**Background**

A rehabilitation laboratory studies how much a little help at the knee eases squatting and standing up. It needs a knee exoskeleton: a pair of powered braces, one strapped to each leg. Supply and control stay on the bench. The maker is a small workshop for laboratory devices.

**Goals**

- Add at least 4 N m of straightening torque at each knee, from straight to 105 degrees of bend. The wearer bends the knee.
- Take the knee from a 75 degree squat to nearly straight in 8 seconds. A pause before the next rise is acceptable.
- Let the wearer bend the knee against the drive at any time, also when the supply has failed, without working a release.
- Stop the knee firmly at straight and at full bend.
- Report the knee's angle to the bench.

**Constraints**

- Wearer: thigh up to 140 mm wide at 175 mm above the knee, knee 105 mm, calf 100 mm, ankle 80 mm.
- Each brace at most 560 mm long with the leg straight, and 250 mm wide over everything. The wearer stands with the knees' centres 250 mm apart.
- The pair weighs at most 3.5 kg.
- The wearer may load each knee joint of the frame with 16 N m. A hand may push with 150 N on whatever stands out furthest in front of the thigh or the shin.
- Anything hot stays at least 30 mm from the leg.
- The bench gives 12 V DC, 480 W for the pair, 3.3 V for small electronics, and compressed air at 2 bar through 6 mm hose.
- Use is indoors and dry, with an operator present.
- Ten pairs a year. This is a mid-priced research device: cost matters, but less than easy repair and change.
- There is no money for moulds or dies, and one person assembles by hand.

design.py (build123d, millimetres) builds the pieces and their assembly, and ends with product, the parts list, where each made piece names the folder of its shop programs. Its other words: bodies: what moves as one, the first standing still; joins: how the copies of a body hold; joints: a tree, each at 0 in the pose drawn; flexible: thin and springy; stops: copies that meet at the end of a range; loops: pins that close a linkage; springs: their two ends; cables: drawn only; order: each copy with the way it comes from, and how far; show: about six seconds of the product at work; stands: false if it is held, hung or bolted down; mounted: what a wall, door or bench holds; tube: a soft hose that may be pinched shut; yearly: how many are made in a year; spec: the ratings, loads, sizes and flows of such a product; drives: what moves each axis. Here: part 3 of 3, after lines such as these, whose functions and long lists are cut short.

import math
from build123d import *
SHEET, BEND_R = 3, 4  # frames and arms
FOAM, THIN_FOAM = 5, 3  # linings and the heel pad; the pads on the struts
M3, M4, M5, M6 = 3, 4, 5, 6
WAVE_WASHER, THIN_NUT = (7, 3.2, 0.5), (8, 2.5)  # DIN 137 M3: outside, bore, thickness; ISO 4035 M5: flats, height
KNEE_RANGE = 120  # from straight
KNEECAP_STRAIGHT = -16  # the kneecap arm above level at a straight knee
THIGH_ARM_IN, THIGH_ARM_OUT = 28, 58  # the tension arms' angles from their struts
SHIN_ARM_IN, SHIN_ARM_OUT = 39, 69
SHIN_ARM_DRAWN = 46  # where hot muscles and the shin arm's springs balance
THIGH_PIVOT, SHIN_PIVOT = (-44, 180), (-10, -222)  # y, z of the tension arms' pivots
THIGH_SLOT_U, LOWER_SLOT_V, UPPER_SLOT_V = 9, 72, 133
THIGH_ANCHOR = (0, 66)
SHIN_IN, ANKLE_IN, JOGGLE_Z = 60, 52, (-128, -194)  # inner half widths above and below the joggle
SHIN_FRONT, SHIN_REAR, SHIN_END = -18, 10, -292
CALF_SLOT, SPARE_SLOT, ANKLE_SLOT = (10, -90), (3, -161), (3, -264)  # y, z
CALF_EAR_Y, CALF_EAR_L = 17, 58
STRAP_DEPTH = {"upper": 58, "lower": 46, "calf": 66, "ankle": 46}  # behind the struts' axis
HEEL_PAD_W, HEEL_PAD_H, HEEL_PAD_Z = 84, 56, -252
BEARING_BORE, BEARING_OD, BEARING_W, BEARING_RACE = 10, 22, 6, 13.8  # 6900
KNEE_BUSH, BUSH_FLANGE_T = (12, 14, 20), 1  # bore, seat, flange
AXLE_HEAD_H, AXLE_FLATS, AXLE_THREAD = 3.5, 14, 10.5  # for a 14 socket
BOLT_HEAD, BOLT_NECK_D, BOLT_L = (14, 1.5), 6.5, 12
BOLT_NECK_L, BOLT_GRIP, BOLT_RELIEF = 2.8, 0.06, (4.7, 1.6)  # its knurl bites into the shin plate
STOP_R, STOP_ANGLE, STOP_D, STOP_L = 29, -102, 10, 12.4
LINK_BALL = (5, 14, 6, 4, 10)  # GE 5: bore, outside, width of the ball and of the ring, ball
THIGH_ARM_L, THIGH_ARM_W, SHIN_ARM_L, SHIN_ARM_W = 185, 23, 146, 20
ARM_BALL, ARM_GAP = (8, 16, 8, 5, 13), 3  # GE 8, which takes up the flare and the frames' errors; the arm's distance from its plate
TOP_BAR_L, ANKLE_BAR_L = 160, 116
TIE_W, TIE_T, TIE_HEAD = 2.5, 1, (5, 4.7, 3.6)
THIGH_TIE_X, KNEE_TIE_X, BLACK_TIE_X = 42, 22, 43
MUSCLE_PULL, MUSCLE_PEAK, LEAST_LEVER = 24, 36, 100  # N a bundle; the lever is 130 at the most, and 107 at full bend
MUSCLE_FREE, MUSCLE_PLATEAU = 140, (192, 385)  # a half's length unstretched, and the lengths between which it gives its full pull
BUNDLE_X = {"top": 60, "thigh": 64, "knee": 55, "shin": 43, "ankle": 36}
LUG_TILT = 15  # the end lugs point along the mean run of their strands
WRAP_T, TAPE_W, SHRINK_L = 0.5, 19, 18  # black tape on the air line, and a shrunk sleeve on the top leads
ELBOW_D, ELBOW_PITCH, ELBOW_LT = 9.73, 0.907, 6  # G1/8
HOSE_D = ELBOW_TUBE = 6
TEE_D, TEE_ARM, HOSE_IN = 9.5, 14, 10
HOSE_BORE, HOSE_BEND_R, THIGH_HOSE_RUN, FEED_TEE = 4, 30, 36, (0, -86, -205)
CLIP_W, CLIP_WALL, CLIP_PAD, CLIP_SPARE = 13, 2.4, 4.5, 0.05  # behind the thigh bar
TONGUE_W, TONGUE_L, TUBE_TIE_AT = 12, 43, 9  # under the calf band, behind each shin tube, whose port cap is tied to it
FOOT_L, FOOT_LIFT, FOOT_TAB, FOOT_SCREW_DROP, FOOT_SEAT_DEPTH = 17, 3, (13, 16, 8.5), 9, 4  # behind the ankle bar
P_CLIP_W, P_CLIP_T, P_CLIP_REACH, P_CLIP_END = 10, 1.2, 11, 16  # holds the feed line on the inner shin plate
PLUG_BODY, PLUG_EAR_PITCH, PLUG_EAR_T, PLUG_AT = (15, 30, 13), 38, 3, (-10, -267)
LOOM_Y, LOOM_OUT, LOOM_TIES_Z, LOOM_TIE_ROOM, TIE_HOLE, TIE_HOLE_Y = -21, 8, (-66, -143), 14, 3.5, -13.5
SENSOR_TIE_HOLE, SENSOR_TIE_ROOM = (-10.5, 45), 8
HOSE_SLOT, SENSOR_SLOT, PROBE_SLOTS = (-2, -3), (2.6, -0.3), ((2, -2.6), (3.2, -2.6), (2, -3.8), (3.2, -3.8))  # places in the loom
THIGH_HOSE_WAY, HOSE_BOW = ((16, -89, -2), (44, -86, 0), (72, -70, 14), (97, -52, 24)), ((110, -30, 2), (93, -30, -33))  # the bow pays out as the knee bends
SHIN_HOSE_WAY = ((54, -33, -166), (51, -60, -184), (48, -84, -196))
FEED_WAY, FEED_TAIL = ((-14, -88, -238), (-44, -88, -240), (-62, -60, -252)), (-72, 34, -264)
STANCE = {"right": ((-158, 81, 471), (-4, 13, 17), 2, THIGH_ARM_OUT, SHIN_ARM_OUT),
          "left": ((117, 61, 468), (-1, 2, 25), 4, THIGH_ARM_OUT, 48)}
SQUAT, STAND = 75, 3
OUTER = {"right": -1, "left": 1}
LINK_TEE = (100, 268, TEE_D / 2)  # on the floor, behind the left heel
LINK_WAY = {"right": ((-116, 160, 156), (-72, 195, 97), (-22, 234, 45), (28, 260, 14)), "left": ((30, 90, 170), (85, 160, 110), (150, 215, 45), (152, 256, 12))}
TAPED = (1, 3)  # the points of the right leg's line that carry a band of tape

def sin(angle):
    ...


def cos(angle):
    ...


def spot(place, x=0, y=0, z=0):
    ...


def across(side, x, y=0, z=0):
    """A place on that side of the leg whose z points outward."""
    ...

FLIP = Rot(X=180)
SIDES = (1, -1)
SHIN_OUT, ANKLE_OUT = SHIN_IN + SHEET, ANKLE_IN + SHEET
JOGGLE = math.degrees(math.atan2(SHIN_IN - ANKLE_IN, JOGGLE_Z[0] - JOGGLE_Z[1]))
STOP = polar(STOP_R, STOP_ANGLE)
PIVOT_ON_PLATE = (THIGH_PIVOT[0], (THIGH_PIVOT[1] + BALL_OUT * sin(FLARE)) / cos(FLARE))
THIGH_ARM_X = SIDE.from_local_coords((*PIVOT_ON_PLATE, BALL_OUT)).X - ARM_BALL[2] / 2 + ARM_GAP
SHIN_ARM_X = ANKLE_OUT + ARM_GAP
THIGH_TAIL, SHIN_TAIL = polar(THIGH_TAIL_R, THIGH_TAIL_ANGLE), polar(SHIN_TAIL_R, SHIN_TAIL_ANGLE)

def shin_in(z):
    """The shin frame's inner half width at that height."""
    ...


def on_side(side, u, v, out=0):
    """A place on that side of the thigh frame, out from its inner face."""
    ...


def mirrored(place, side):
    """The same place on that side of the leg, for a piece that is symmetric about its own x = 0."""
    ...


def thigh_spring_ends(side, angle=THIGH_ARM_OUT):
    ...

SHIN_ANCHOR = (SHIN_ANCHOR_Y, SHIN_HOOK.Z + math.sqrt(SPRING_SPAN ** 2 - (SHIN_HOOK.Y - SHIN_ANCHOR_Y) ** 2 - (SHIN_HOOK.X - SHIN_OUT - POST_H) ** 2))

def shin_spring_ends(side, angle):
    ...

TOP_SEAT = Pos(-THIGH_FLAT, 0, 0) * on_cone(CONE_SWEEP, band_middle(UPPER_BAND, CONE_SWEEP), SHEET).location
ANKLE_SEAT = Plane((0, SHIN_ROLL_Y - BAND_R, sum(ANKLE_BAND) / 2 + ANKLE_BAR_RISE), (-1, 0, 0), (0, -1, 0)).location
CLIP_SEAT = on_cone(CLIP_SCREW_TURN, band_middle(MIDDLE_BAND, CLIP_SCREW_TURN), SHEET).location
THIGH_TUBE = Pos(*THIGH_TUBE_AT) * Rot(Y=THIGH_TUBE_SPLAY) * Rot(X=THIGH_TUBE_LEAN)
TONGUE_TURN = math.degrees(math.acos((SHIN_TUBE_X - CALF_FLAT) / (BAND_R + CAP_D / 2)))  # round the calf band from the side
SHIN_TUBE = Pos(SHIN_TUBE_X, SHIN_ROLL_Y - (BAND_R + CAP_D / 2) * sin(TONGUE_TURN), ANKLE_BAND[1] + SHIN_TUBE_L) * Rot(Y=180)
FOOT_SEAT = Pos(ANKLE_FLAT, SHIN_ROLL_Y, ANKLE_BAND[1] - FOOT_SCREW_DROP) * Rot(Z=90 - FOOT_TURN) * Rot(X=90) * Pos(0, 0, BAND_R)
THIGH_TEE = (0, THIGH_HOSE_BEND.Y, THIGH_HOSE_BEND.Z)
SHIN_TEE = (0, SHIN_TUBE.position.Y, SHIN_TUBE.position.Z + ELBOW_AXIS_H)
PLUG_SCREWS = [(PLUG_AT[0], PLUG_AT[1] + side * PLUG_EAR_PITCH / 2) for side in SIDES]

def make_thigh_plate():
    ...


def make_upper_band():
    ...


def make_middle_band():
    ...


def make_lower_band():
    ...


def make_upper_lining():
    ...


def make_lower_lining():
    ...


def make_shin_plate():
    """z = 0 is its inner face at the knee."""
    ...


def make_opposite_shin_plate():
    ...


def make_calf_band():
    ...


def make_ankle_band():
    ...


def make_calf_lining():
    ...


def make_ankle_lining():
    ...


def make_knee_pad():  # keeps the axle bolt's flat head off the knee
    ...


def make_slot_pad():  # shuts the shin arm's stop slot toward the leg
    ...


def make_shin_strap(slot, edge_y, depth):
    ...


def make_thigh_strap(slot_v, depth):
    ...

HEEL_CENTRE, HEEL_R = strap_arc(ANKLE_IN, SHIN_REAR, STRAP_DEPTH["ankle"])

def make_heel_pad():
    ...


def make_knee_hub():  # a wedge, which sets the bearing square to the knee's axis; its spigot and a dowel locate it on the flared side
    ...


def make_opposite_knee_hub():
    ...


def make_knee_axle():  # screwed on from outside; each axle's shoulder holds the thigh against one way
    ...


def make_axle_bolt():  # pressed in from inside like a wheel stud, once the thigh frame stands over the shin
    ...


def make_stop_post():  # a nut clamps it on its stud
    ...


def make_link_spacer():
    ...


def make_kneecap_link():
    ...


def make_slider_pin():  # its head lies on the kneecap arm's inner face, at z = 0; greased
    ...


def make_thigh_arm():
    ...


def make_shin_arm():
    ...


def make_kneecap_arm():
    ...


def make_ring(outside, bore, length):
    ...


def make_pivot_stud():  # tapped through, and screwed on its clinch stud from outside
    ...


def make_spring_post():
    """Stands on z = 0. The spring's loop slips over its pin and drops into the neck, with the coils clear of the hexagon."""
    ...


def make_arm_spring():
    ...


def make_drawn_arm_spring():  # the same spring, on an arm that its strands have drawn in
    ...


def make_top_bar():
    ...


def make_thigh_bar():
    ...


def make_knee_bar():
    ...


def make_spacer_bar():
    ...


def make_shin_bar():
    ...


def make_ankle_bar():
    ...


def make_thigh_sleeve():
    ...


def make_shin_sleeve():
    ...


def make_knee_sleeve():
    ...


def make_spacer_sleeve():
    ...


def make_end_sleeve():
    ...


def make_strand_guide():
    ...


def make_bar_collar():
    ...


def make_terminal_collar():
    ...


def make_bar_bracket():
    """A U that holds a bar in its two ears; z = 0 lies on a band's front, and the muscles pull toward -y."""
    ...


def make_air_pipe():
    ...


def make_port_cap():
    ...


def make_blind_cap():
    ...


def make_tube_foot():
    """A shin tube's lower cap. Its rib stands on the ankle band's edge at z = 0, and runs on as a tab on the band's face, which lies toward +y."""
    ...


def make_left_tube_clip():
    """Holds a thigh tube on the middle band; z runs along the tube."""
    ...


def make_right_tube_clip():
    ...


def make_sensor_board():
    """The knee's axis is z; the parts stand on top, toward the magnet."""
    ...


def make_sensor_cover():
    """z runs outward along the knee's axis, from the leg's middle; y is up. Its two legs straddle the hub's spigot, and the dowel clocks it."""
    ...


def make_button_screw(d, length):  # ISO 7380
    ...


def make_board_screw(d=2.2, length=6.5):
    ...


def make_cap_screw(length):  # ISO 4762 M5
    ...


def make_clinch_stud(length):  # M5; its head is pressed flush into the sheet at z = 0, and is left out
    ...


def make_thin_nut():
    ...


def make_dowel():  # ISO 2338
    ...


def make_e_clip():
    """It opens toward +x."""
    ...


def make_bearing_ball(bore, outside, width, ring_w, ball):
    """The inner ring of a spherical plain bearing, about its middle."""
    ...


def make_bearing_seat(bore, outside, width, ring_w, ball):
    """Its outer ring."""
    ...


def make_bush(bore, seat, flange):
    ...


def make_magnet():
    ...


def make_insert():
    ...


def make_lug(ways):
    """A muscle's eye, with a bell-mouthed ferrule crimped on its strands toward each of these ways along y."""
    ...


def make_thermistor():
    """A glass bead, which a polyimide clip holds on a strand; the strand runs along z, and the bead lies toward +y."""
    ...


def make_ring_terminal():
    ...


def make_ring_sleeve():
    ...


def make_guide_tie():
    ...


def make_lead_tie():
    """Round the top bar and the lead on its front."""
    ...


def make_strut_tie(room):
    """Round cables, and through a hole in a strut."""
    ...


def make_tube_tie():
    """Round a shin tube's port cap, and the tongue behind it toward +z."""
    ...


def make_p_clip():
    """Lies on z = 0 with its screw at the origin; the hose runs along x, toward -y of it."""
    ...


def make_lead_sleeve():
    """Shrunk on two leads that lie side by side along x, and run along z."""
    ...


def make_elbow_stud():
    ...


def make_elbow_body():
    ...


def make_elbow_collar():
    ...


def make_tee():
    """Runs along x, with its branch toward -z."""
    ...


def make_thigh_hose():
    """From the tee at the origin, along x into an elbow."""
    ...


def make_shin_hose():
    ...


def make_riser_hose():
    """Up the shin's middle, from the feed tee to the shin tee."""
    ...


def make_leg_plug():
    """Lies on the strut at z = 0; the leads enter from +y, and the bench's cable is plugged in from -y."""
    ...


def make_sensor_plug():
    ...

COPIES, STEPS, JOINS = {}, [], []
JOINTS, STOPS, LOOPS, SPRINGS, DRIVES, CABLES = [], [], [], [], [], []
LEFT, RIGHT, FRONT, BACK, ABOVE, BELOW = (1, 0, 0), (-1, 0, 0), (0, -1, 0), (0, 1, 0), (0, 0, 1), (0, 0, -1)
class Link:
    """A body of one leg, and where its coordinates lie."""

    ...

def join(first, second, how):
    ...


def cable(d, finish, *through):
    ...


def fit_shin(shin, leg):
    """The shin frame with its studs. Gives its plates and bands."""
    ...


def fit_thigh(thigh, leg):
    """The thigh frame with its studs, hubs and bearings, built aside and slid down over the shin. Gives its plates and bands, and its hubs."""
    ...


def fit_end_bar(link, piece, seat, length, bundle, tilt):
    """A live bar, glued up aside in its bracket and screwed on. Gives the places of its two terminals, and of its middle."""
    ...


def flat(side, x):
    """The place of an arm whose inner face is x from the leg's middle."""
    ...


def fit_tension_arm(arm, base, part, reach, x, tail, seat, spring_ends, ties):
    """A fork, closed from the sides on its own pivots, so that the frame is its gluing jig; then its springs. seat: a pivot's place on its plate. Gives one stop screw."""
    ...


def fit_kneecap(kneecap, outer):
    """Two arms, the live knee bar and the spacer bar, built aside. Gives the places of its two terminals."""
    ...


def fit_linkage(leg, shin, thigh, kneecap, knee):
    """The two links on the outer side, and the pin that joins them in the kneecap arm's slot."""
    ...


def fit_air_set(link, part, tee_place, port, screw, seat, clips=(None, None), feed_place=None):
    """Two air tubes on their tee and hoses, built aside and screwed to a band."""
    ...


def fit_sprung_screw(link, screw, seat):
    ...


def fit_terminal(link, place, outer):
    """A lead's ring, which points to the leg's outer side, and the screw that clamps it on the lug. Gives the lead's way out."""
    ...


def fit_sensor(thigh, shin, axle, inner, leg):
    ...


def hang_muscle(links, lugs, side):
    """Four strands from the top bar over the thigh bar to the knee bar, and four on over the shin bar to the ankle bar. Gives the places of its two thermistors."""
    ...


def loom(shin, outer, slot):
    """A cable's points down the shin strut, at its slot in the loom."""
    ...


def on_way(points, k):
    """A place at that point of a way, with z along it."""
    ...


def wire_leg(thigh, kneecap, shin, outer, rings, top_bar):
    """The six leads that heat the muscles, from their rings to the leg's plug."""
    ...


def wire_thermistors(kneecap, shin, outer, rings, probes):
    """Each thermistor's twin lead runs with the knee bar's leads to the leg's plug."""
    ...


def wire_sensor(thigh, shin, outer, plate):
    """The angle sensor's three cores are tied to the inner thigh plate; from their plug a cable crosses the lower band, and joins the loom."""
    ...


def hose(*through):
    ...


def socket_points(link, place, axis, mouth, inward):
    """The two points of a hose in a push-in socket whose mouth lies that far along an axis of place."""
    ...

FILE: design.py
def plumb_leg(thigh, shin, outer, calf_band):
    """Air comes up the shin's middle to its two tubes; a branch runs with the loom to the thigh's two. Gives the feed's points."""
    thigh_tee, feed_tee = Pos(*THIGH_TEE), Pos(*FEED_TEE) * Rot(Z=0 if outer > 0 else 180) * Rot(Y=-90)
    fit_air_set(thigh, "Thigh", thigh_tee, THIGH_TUBE, "Screw M3x8", CLIP_SEAT * Pos(0, 0, CLIP_PAD), clips=("Left tube clip", "Right tube clip"))
    fit_air_set(shin, "Shin", Pos(*SHIN_TEE), SHIN_TUBE, "Screw M3x12", FOOT_SEAT * Pos(0, 0, FOOT_TAB[2]), feed_place=feed_tee)
    for side, cap in zip(SIDES, range(len(COPIES["Port cap"]) - 1, len(COPIES["Port cap"]) + 1)):
        at = spot(mirrored(SHIN_TUBE, side), z=TUBE_TIE_AT)
        tie = shin.thread("Tube tie", Plane(at, ABOVE, (-side * cos(TONGUE_TURN), sin(TONGUE_TURN), 0)).location)
        for held in (calf_band, f"Port cap-{cap}"):
            join(tie, held, "tie")
    hose(*socket_points(thigh, thigh_tee, BELOW, TEE_ARM, False), *thigh.along(THIGH_HOSE_WAY, outer), *shin.along(HOSE_BOW, outer),
         *loom(shin, outer, HOSE_SLOT), *shin.along(SHIN_HOSE_WAY, outer), *socket_points(shin, feed_tee, BELOW, TEE_ARM, True))
    clip = across(-outer, ANKLE_OUT, *PLUG_SCREWS[0])  # a tug on the line ends here
    shin.put("P-clip", clip)
    fit_sprung_screw(shin, "Screw M3x6", clip * Pos(0, 0, 2 * P_CLIP_T))
    held = [shin.at((-outer * x, -P_CLIP_REACH, HOSE_D / 2 + P_CLIP_T), clip, (-outer, 0, 0)) for x in (-P_CLIP_W / 2, P_CLIP_W / 2)]
    return socket_points(shin, feed_tee, RIGHT, TEE_ARM, False) + shin.along(FEED_WAY, outer) + held + shin.along([FEED_TAIL], outer)


def link_legs(feeds):
    """The line between the legs. The bench's air line is pushed into the branch of its tee."""
    floor, tee = Link("shins", Pos()), Pos(*LINK_TEE) * Rot(X=90)
    floor.put("Tee", tee, ABOVE)
    for leg, outer in OUTER.items():
        points, ends = [floor.at(point) for point in LINK_WAY[leg]], socket_points(floor, tee, (outer, 0, 0), TEE_ARM, True)
        for k in TAPED[::-1] if leg == "right" else ():
            tape = on_way([*LINK_WAY[leg], ends[0][1]], k)
            floor.thread("Tape band", tape)
            points[k:k + 1] = [floor.at((0, 0, z), tape, ABOVE) for z in (0, TAPE_W)]
        cable(HOSE_D, "white plastic", *feeds[leg], *points, *ends)


def build_leg(leg):
    knee, thigh_angle, shin_angle = STANCE[leg][2:]
    outer, shin = OUTER[leg], SHINS[leg]
    thigh = Link(f"{leg} thigh", shin.place * Rot(X=-knee))
    kneecap = Link(f"{leg} kneecap", shin.place * Rot(X=-KNEECAP_STRAIGHT - knee / 2))
    thigh_arm = Link(f"{leg} thigh arm", thigh.place * Pos(0, *THIGH_PIVOT) * Rot(X=90 - thigh_angle))
    shin_arm = Link(f"{leg} shin arm", shin.place * Pos(0, *SHIN_PIVOT) * Rot(X=shin_angle - 90))

    # Axes
    thigh.hinge(f"{leg} knee", shin, -knee, KNEE_RANGE - knee)
    thigh_arm.hinge(f"{leg} thigh arm", thigh, THIGH_ARM_IN - thigh_angle, THIGH_ARM_OUT - thigh_angle)
    shin_arm.hinge(f"{leg} shin arm", shin, shin_angle - SHIN_ARM_OUT, shin_angle - SHIN_ARM_IN, holds_by="load")
    stopped = JOINTS[-3:]
    kneecap.hinge(f"{leg} kneecap", shin, -knee / 2, (KNEE_RANGE - knee) / 2)

    # The knee
    shin_frame = fit_shin(shin, leg)
    thigh_frame, hubs = fit_thigh(thigh, leg)
    for side in SIDES:
        join(shin.put("Axle bolt", across(side, SHIN_IN), (-side, 0, 0), 20), shin_frame[side], "press")
    knee_lugs = fit_kneecap(kneecap, outer)
    axles, posts = {}, {}
    for side in SIDES:
        axles[side] = shin.put("Knee axle", across(side, SHIN_OUT), travel=35)
        posts[side] = shin.put("Stop post", across(side, SHIN_OUT, STOP.X, STOP.Y))
    shin.put("Nut M5", across(-outer, SHIN_OUT + STOP_L, STOP.X, STOP.Y))
    fit_linkage(leg, shin, thigh, kneecap, knee)
    fit_sensor(thigh, shin, axles[-outer], -outer, leg)

    # Air tubes and the two end bars
    feed = plumb_leg(thigh, shin, outer, shin_frame["Calf band"])
    top_lugs, top_bar = fit_end_bar(thigh, "Top bar", TOP_SEAT, TOP_BAR_L, BUNDLE_X["top"], LUG_TILT)
    ankle_lugs, _ = fit_end_bar(shin, "Ankle bar", ANKLE_SEAT, ANKLE_BAR_L, BUNDLE_X["ankle"], -LUG_TILT)

    # Tension arms
    for side in SIDES:
        thigh.put("Spring post", on_side(side, *THIGH_ANCHOR, SHEET))
        shin.put("Spring post", across(side, SHIN_OUT, *SHIN_ANCHOR))
    thigh_stop = fit_tension_arm(thigh_arm, thigh, "Thigh", THIGH_ARM_L, THIGH_ARM_X, THIGH_TAIL, lambda side: on_side(side, *PIVOT_ON_PLATE, SHEET),
                                 thigh_spring_ends, (-THIGH_TIE_X, THIGH_TIE_X))
    shin_stop = fit_tension_arm(shin_arm, shin, "Shin", SHIN_ARM_L, SHIN_ARM_X, SHIN_TAIL, lambda side: across(side, ANKLE_OUT, *SHIN_PIVOT),
                                lambda side: shin_spring_ends(side, shin_angle), (0,))
    pairs = (((thigh_frame[-1], posts[-1]), (hubs[-1], posts[-1])), 2 * [(thigh_stop, thigh_frame[-1])], 2 * [(shin_stop, shin_frame[-1])])
    STOPS.extend({"joint": joint["name"], "at": end, "between": pair} for joint, ends in zip(stopped, pairs) for end, pair in zip(joint["range"], ends))

    # Muscles and their leads
    rings, probes = {}, []
    for side in SIDES:
        lugs = (top_lugs[side], knee_lugs[side], ankle_lugs[side])
        ends = [thigh.set("Muscle top lug", lugs[0]), kneecap.set("Muscle centre lug", lugs[1]), shin.set("Muscle ankle lug", lugs[2])]
        shin.step(ends, FRONT, 20, STEPS)
        probes += hang_muscle((thigh, thigh_arm, kneecap, shin_arm, shin), lugs, side)
        for name, link, lug in zip(("top", "knee", "ankle"), (thigh, kneecap, shin), lugs):
            rings[name, side] = fit_terminal(link, lug, outer)
    plug = across(outer, ANKLE_OUT, *PLUG_AT)
    shin.put("Leg plug", plug)
    for y in (-PLUG_EAR_PITCH / 2, PLUG_EAR_PITCH / 2):
        shin.put("Screw M3x6", plug * Pos(0, y, PLUG_EAR_T))
    wire_leg(thigh, kneecap, shin, outer, rings, top_bar)
    wire_thermistors(kneecap, shin, outer, rings, probes)
    wire_sensor(thigh, shin, outer, thigh_frame[-outer])
    for z in LOOM_TIES_Z:
        lean = outer * JOGGLE if JOGGLE_Z[1] < z < JOGGLE_Z[0] else 0
        in_hole = Pos(outer * (shin_in(z) + SHEET / 2), TIE_HOLE_Y, z) * Rot(Y=lean)
        round_loom = in_hole * Plane((outer * (LOOM_TIE_ROOM - SHEET) / 2, -(TIE_T + LOOM_TIE_ROOM) / 2, 0), ABOVE, (-outer, 0, 0)).location
        join(shin.thread("Loom tie", round_loom), shin_frame[outer], "tie")

    # What touches the wearer
    for side in SIDES:
        join(shin.put("Knee pad", across(side, SHIN_IN) * FLIP, travel=15), shin_frame[side], "glue")
        join(shin.put("Slot pad", Pos(0, *SHIN_PIVOT) * flat(side, ANKLE_IN - THIN_FOAM), (-side, 0, 0), 15), shin_frame[side], "glue")
    for link, frame, cuffs in ((thigh, thigh_frame, ("Upper", "Lower")), (shin, shin_frame, ("Calf", "Ankle"))):
        for cuff in cuffs:
            join(link.put(f"{cuff} lining", toward=BACK, travel=100), frame[f"{cuff} band"], "glue")
        for cuff in cuffs:
            strap = link.thread(f"{cuff} strap")
            for side in SIDES:
                join(strap, frame[side], "tie")  # through the slot, and back on its own hooks
    join(shin.put("Heel pad", Pos(0, HEEL_CENTRE, HEEL_PAD_Z), FRONT, 20), strap, "sew")

    # The muscles only straighten the knee, and the wearer bends it
    rated, peak = (len(SIDES) * pull * LEAST_LEVER / 1000 for pull in (MUSCLE_PULL, MUSCLE_PEAK))
    DRIVES.append({"joint": f"{leg} knee", "by": [ends[2], ends[0]], "rated": rated, "peak": peak, "speed": 10, "brake": False})
    return feed


SHINS = {leg: Link("shins", Pos(*at) * Rot(Z=turn) * Rot(Y=side) * Rot(X=forward)) for leg, (at, (forward, side, turn), *_) in STANCE.items()}
link_legs({leg: build_leg(leg) for leg in STANCE})


def copies(piece, shape):
    return [place * shape for _, place in COPIES[piece]]


if __name__ == "__main__":
    assembly = Compound(children=[
        *copies("Shin plate", make_shin_plate()),  # Shin plate
        *copies("Opposite shin plate", make_opposite_shin_plate()),  # Opposite shin plate
        *copies("Calf band", make_calf_band()),  # Calf band
        *copies("Ankle band", make_ankle_band()),  # Ankle band
        *copies("Thigh plate", make_thigh_plate()),  # Thigh plate
        *copies("Lower band", make_lower_band()),  # Lower band
        *copies("Middle band", make_middle_band()),  # Middle band
        *copies("Upper band", make_upper_band()),  # Upper band
        *copies("Upper lining", make_upper_lining()),  # Upper lining
        *copies("Lower lining", make_lower_lining()),  # Lower lining
        *copies("Calf lining", make_calf_lining()),  # Calf lining
        *copies("Ankle lining", make_ankle_lining()),  # Ankle lining
        *copies("Heel pad", make_heel_pad()),  # Heel pad
        *copies("Knee pad", make_knee_pad()),  # Knee pad
        *copies("Slot pad", make_slot_pad()),  # Slot pad
        *copies("Upper strap", make_thigh_strap(UPPER_SLOT_V, STRAP_DEPTH["upper"])),  # Upper strap
        *copies("Lower strap", make_thigh_strap(LOWER_SLOT_V, STRAP_DEPTH["lower"])),  # Lower strap
        *copies("Calf strap", make_shin_strap(CALF_SLOT, CALF_EAR_Y, STRAP_DEPTH["calf"])),  # Calf strap
        *copies("Ankle strap", make_shin_strap(ANKLE_SLOT, SHIN_REAR, STRAP_DEPTH["ankle"])),  # Ankle strap
        *copies("Knee hub", make_knee_hub()),  # Knee hub
        *copies("Opposite knee hub", make_opposite_knee_hub()),  # Opposite knee hub
        *copies("Dowel", make_dowel()),  # Dowel
        *copies("Bearing outer ring", make_ring(BEARING_OD, BEARING_RACE + 0.4, BEARING_W)),  # Bearing outer ring
        *copies("Bearing inner ring", make_ring(BEARING_RACE, BEARING_BORE, BEARING_W)),  # Bearing inner ring
        *copies("Knee axle", make_knee_axle()),  # Knee axle
        *copies("Axle bolt", make_axle_bolt()),  # Axle bolt
        *copies("Knee bush", make_bush(*KNEE_BUSH)),  # Knee bush
        *copies("Stop post", make_stop_post()),  # Stop post
        *copies("Link spacer", make_link_spacer()),  # Link spacer
        *copies("Kneecap link", make_kneecap_link()),  # Kneecap link
        *copies("Link bearing ring", make_bearing_seat(*LINK_BALL)),  # Link bearing ring
        *copies("Link bearing ball", make_bearing_ball(*LINK_BALL)),  # Link bearing ball
        *copies("Slider pin", make_slider_pin()),  # Slider pin
        *copies("E-clip", make_e_clip()),  # E-clip
        *copies("Thigh arm", make_thigh_arm()),  # Thigh arm
        *copies("Shin arm", make_shin_arm()),  # Shin arm
        *copies("Kneecap arm", make_kneecap_arm()),  # Kneecap arm
        *copies("Arm bearing ring", make_bearing_seat(*ARM_BALL)),  # Arm bearing ring
        *copies("Arm bearing ball", make_bearing_ball(*ARM_BALL)),  # Arm bearing ball
        *copies("Pivot stud", make_pivot_stud()),  # Pivot stud
        *copies("Spring post", make_spring_post()),  # Spring post
        *copies("Arm spring", make_arm_spring()),  # Arm spring
        *copies("Drawn arm spring", make_drawn_arm_spring()),  # Drawn arm spring
        *copies("Top bar", make_top_bar()),  # Top bar
        *copies("Thigh bar", make_thigh_bar()),  # Thigh bar
        *copies("Knee bar", make_knee_bar()),  # Knee bar
        *copies("Spacer bar", make_spacer_bar()),  # Spacer bar
        *copies("Shin bar", make_shin_bar()),  # Shin bar
        *copies("Ankle bar", make_ankle_bar()),  # Ankle bar
        *copies("Thigh sleeve", make_thigh_sleeve()),  # Thigh sleeve
        *copies("Knee sleeve", make_knee_sleeve()),  # Knee sleeve
        *copies("Spacer sleeve", make_spacer_sleeve()),  # Spacer sleeve
        *copies("Shin sleeve", make_shin_sleeve()),  # Shin sleeve
        *copies("End sleeve", make_end_sleeve()),  # End sleeve
        *copies("Strand guide", make_strand_guide()),  # Strand guide

        *copies("Bar collar", make_bar_collar()),  # Bar collar
        *copies("Terminal collar", make_terminal_collar()),  # Terminal collar
        *copies("Bar bracket", make_bar_bracket()),  # Bar bracket
        *copies("Guide tie", make_guide_tie()),  # Guide tie
        *copies("Knee bar tie", make_guide_tie()),  # Knee bar tie
        *copies("Tube tie", make_tube_tie()),  # Tube tie
        *copies("Lead tie", make_lead_tie()),  # Lead tie
        *copies("Loom tie", make_strut_tie(LOOM_TIE_ROOM)),  # Loom tie
        *copies("Sensor tie", make_strut_tie(SENSOR_TIE_ROOM)),  # Sensor tie
        *copies("P-clip", make_p_clip()),  # P-clip
        *copies("Lead sleeve", make_lead_sleeve()),  # Lead sleeve
        *copies("Tape band", make_ring(HOSE_D + 2 * WRAP_T, HOSE_D, TAPE_W)),  # Tape band
        *copies("Muscle top lug", make_lug((-1,))),  # Muscle top lug
        *copies("Muscle centre lug", make_lug((1, -1))),  # Muscle centre lug
        *copies("Muscle ankle lug", make_lug((1,))),  # Muscle ankle lug
        *copies("Ring terminal", make_ring_terminal()),  # Ring terminal
        *copies("Ring sleeve", make_ring_sleeve()),  # Ring sleeve
        *copies("Thermistor", make_thermistor()),  # Thermistor
        *copies("Leg plug", make_leg_plug()),  # Leg plug
        *copies("Air pipe", make_air_pipe()),  # Air pipe
        *copies("Port cap", make_port_cap()),  # Port cap
        *copies("Blind cap", make_blind_cap()),  # Blind cap
        *copies("Tube foot", make_tube_foot()),  # Tube foot
        *copies("Left tube clip", make_left_tube_clip()),  # Left tube clip
        *copies("Right tube clip", make_right_tube_clip()),  # Right tube clip
        *copies("Elbow stud", make_elbow_stud()),  # Elbow stud
        *copies("Elbow body", make_elbow_body()),  # Elbow body
        *copies("Elbow collar", make_elbow_collar()),  # Elbow collar
        *copies("Tee", make_tee()),  # Tee
        *copies("Thigh hose", make_thigh_hose()),  # Thigh hose
        *copies("Shin hose", make_shin_hose()),  # Shin hose
        *copies("Riser hose", make_riser_hose()),  # Riser hose
        *copies("Sensor plug", make_sensor_plug()),  # Sensor plug
        *copies("Sensor cover", make_sensor_cover()),  # Sensor cover
        *copies("Sensor board", make_sensor_board()),  # Sensor board
        *copies("Magnet", make_magnet()),  # Magnet
        *copies("Insert", make_insert()),  # Insert
        *copies("Board screw", make_board_screw()),  # Board screw
        *copies("Screw M3x6", make_button_screw(M3, 6)),  # Screw M3x6
        *copies("Screw M3x8", make_button_screw(M3, 8)),  # Screw M3x8
        *copies("Screw M3x12", make_button_screw(M3, 12)),  # Screw M3x12
        *copies("Screw M4x8", make_button_screw(M4, 8)),  # Screw M4x8
        *copies("Clinch stud M5x8", make_clinch_stud(8)),  # Clinch stud M5x8
        *copies("Clinch stud M5x12", make_clinch_stud(12)),  # Clinch stud M5x12
        *copies("Clinch stud M5x20", make_clinch_stud(20)),  # Clinch stud M5x20
        *copies("Clinch stud M5x25", make_clinch_stud(25)),  # Clinch stud M5x25
        *copies("Nut M5", make_thin_nut()),  # Nut M5
        *copies("Stop screw", make_cap_screw(8)),  # Stop screw
        *copies("Wave washer", make_ring(*WAVE_WASHER)),  # Wave washer
    ])


def made(material, finish, *pieces, **more):
    return {piece: {"folder": piece.lower().replace(" ", "_"), "material": material, "finish": finish, **more} for piece in pieces}


def squat(knee, drawn):
    """The joints' values with both knees at that angle, and the tension arms drawn in by hot muscles (1) or back in the stance (0)."""
    pose = {}
    for leg, (*_, knee_at, thigh_at, shin_at) in STANCE.items():
        pose |= {f"{leg} knee": knee - knee_at, f"{leg} thigh arm": drawn * (THIGH_ARM_IN - thigh_at), f"{leg} shin arm": drawn * (shin_at - SHIN_ARM_DRAWN)}
    return pose


def thread(d, pitch, start, end, male=True):
    return [{"male": male, "d": d, "pitch": pitch, "from": [0, 0, start], "to": [0, 0, end]}]


# A muscle is one bought unit. Its three lugs are its pieces; its nitinol strands, which carry the current and the pull, stand among the cables
# Hot, a coil is a stiff spring up to 6 N, and then stretches on its superelastic plateau. The halves are 200 long (knee straight, arms in) to 371 (full bend, arms out): always on the plateau.
MUSCLE = {"bought": f"nitinol coil muscle actuator, two-way, 4 strands 2 mm of 0.45 wire, halves {MUSCLE_FREE} long unstretched, {MUSCLE_PULL} N hot from {MUSCLE_PLATEAU[0]} to {MUSCLE_PLATEAU[1]} long, "
                    "3 N cold, 12 V 5 A a half, with crimped bell-mouth lugs", "material": "half-hard brass, tinned", "finish": "tin"}
ELBOW = "push-in elbow G1/8, 6 mm tube, swivelling, 10 bar"
RING = "crimp ring terminal M3, red, 0.5-1.5 mm2"
ARM_BEARING, LINK_BEARING = ({"bought": f"spherical plain bearing GE {bore} C, {bore} x {outside} x {width}, PTFE-lined", "material": "bearing steel", "finish": "steel"}
                             for bore, outside, width, *_ in (ARM_BALL, LINK_BALL))
TIE = {"bought": "cable tie 2.5 x 100, nylon, 80 N", "material": "pa66", "grams": 0.3, "flexible": True}
STRAP = {"bought": "hook-and-loop strap 38 mm", "material": "fabric webbing", "finish": "black fabric", "grams": 11, "flexible": True}

product = {
    "name": "Knee exoskeleton with heated coil muscles, a pair",
    "yearly": 10,
    "pieces": {
        **made("aluminium 5052-H32", "#1d1d1f paint", "Shin plate", "Opposite shin plate", "Calf band", "Ankle band", "Thigh plate", "Lower band", "Middle band", "Upper band", "Bar bracket"),
        **made("aluminium 6061-T6", "#1d1d1f paint", "Thigh arm", "Shin arm", "Kneecap arm", "Kneecap link", "Knee hub", "Opposite knee hub", "Stop post", "Link spacer"),
        **made("foam", "#9fd3a8 foam", "Upper lining", "Lower lining", "Calf lining", "Ankle lining", "Heel pad"),
        **made("foam", "black foam", "Knee pad", "Slot pad"),
        **made("stainless steel 303", "stainless steel", "Pivot stud", "Spring post", "Slider pin"),
        **made("stainless steel 303", "stainless steel", "Knee axle", threads=thread(M6, 1, 0, AXLE_THREAD, male=False)),
        **made("stainless steel 303", "stainless steel", "Axle bolt", threads=thread(M6, 1, BOLT_L, BOLT_NECK_L + BOLT_RELIEF[1])),
        **made("stainless steel 304", "stainless steel", "Arm spring", "Drawn arm spring"),
        **made("phenolic laminate", "#f1eee4 paint", "Top bar", "Thigh bar", "Knee bar", "Spacer bar", "Shin bar", "Ankle bar", inside="black plastic"),
        **made("PTFE", "#f6f4ec plastic", "Knee sleeve", "Spacer sleeve", "End sleeve", "Strand guide"),
        **made("PC", "#f6f4ec plastic", "Thigh sleeve", "Shin sleeve"),
        **made("ASA", "#f1eee4 plastic", "Bar collar"),
        **made("ABS V0", "#f1eee4 plastic", "Terminal collar"),
        **made("ABS", "#14603c plastic", "Air pipe", "Blind cap", "Tube foot"),
        **made("aluminium 6061-T6", "#14603c paint", "Port cap"),
        **made("ABS", "black plastic", "Left tube clip", "Right tube clip", "Sensor cover"),
        **made("FR4", "green plastic", "Sensor board"),
        "Upper strap": STRAP, "Lower strap": STRAP, "Calf strap": STRAP, "Ankle strap": STRAP,
        "Muscle top lug": {**MUSCLE, "grams": 4.6}, "Muscle centre lug": {**MUSCLE, "grams": 8.6}, "Muscle ankle lug": {**MUSCLE, "grams": 4.6},
        "Bearing outer ring": {"bought": "BEARING 6900"}, "Bearing inner ring": {"bought": "BEARING 6900"},
        "Arm bearing ring": {**ARM_BEARING, "grams": 3}, "Arm bearing ball": {**ARM_BEARING, "grams": 4},
        "Link bearing ring": {**LINK_BEARING, "grams": 2.4}, "Link bearing ball": {**LINK_BEARING, "grams": 2.2},
        "Knee bush": {"bought": "flanged plain bush 12 x 14 x 4, flange 20, plastic", "material": "filled pa6 with solid lubricant", "finish": "dark grey plastic", "grams": 0.45},
        "Guide tie": {**TIE, "finish": "white plastic"}, **{f"{name} tie": {**TIE, "finish": "black plastic"} for name in ("Knee bar", "Tube", "Lead", "Loom", "Sensor")},
        "P-clip": {"bought": "nylon P-clip 6 mm, 10 wide, M3, black", "material": "pa6", "finish": "black plastic", "grams": 0.65, "flexible": True},
        "Lead sleeve": {"bought": "heat-shrink sleeve 6 mm, 18 long", "material": "polyolefin", "finish": "black plastic", "grams": 0.15, "flexible": True},
        "Tape band": {"bought": "PVC tape 19 mm, three turns", "material": "pvc", "finish": "black plastic", "grams": 0.25, "flexible": True},
        "Tee": {"bought": "miniature push-in tee, 6 mm tube, 10 bar", "material": "pbt", "finish": "white plastic", "grams": 2.2},
        **{f"{name} hose": {"bought": f"polyurethane air tube 6 x 4, {length} long", "material": "polyurethane", "finish": "#c9ced1 plastic", "flexible": True, "tube": HOSE_D}
           for name, length in (("Thigh", 58), ("Shin", 31), ("Riser", 73))},
        "Sensor plug": {"bought": "keyed inline plug and socket, 3 contacts, 1 A", "material": "pa66", "finish": "#d9402c plastic", "grams": 1},
        "Ring terminal": {"bought": RING, "material": "copper, tinned", "finish": "tin", "grams": 0.42},
        "Ring sleeve": {"bought": RING, "material": "pvc", "finish": "#d9604c plastic", "grams": 0.08},
        "Thermistor": {"bought": "glass-bead thermistor NTC 10k, 250 C, 0.5 s, insulated, in a polyimide clip for 2 mm", "material": "polyimide", "finish": "#b9803c plastic", "grams": 0.02},
        "Leg plug": {"bought": "keyed flange plug, 6 contacts of 12 A and 11 signal contacts, with cable clamp", "material": "pa66", "finish": "black plastic", "grams": 14},
        "Elbow stud": {"bought": ELBOW, "material": "brass", "finish": "nickel", "grams": 8.9, "threads": thread(ELBOW_D, ELBOW_PITCH, 0, -ELBOW_LT)},
        "Elbow body": {"bought": ELBOW, "material": "pbt", "finish": "black plastic", "grams": 3.9},
        "Elbow collar": {"bought": ELBOW, "material": "pom", "finish": "black plastic", "grams": 0.26},
        "Magnet": {"bought": "encoder magnet 6 x 2, NdFeB N35H, diametrically magnetised", "material": "ndfeb", "finish": "nickel", "grams": 0.42},
        "Insert": {"bought": "INSERT M3x4"}, "Board screw": {"bought": "TAPPING 2.2x6.5"},
        # Every thread but those on a wave washer or in plastic is set with medium threadlocker
        **{f"Screw {size}": {"bought": f"ISO7380 {size}"} for size in ("M3x6", "M3x12", "M4x8")}, "Screw M3x8": {"bought": "ISO7380 M3x8", "finish": "zinc steel"},
        **{f"Clinch stud M5x{length}": {"bought": f"STUD M5x{length}"} for length in (8, 12, 20, 25)},
        "Stop screw": {"bought": "ISO4762 M5x8"}, "Nut M5": {"bought": "ISO4035 M5"}, "Wave washer": {"bought": "DIN137 M3"},
        "Dowel": {"bought": "ISO2338 4x12"}, "E-clip": {"bought": "DIN6799 4"},
    },
    "bodies": {body: [f"{piece}-{k + 1}" for piece, places in COPIES.items() for k, (on, _) in enumerate(places) if on == body]
               for body in ["shins"] + [joint["moves"] for joint in JOINTS]},
    "joins": JOINS, "joints": JOINTS, "stops": STOPS, "loops": LOOPS, "springs": SPRINGS, "drives": DRIVES,
    # Supply and control stand on the bench, and are left out; each leg's cables end at its Leg plug.
    # 12 V, 20 A a leg, from the bench's supply through the stop button's relay: two white leads (1.5 mm2, 10 A, each fused at 15 A) to the knee bar's lugs.
    # The four half muscles of a leg (2.4 ohm, 5 A) return by the four white leads of the top and ankle bars, each to a low-side switch with a current sensor.
    # Each half has a glass-bead thermistor on a strand (four twin leads). The controller holds the half at 90 C by it, and opens the switch if its current falls by a fifth (a broken strand).
    # Apart from the controller, a comparator drops the relay at 110 C or on an open thermistor, and a timer drops it after 10 seconds of unbroken current.
    # The strands are bare, and stand about 40 off the leg at the least. Cold ones stretch, and the wearer can overpower hot ones, so there is no brake and no release.
    # 3.3 V, 20 mA a leg, by the three-core sensor cable, which brings back the knee's angle (AS5048A, PWM).
    # Air, 2 bar and 300 l/min at the bench's valve, into the tee on the floor: the jets cool the middle of each half, so that the knees bend again sooner.
    "cables": CABLES,
    "order": STEPS,
    "show": [{"move": squat(SQUAT, 1), "seconds": 2.4}, {"move": squat(STAND, 1), "seconds": 2.6}, {"move": squat(STAND, 0), "seconds": 1}],
    "stands": False, "mounted": ["Shin plate-1", "Shin plate-2"],  # strapped to the wearer's shins
    "spec": {"grams": 2800,  # an estimate: 1.4 kg a leg
             "volts": 12, "watts": 480,
             "loads": [*({"joint": f"{leg} knee", "newton_metres": 16} for leg in STANCE),  # what the wearer puts on the frames; the muscles only assist
                       *({"joint": f"right {part} arm", "newtons": 150} for part in ("thigh", "shin")),  # a hand on the bar
                       {"in": "Air pipe-1", "bar": 2}]},
}
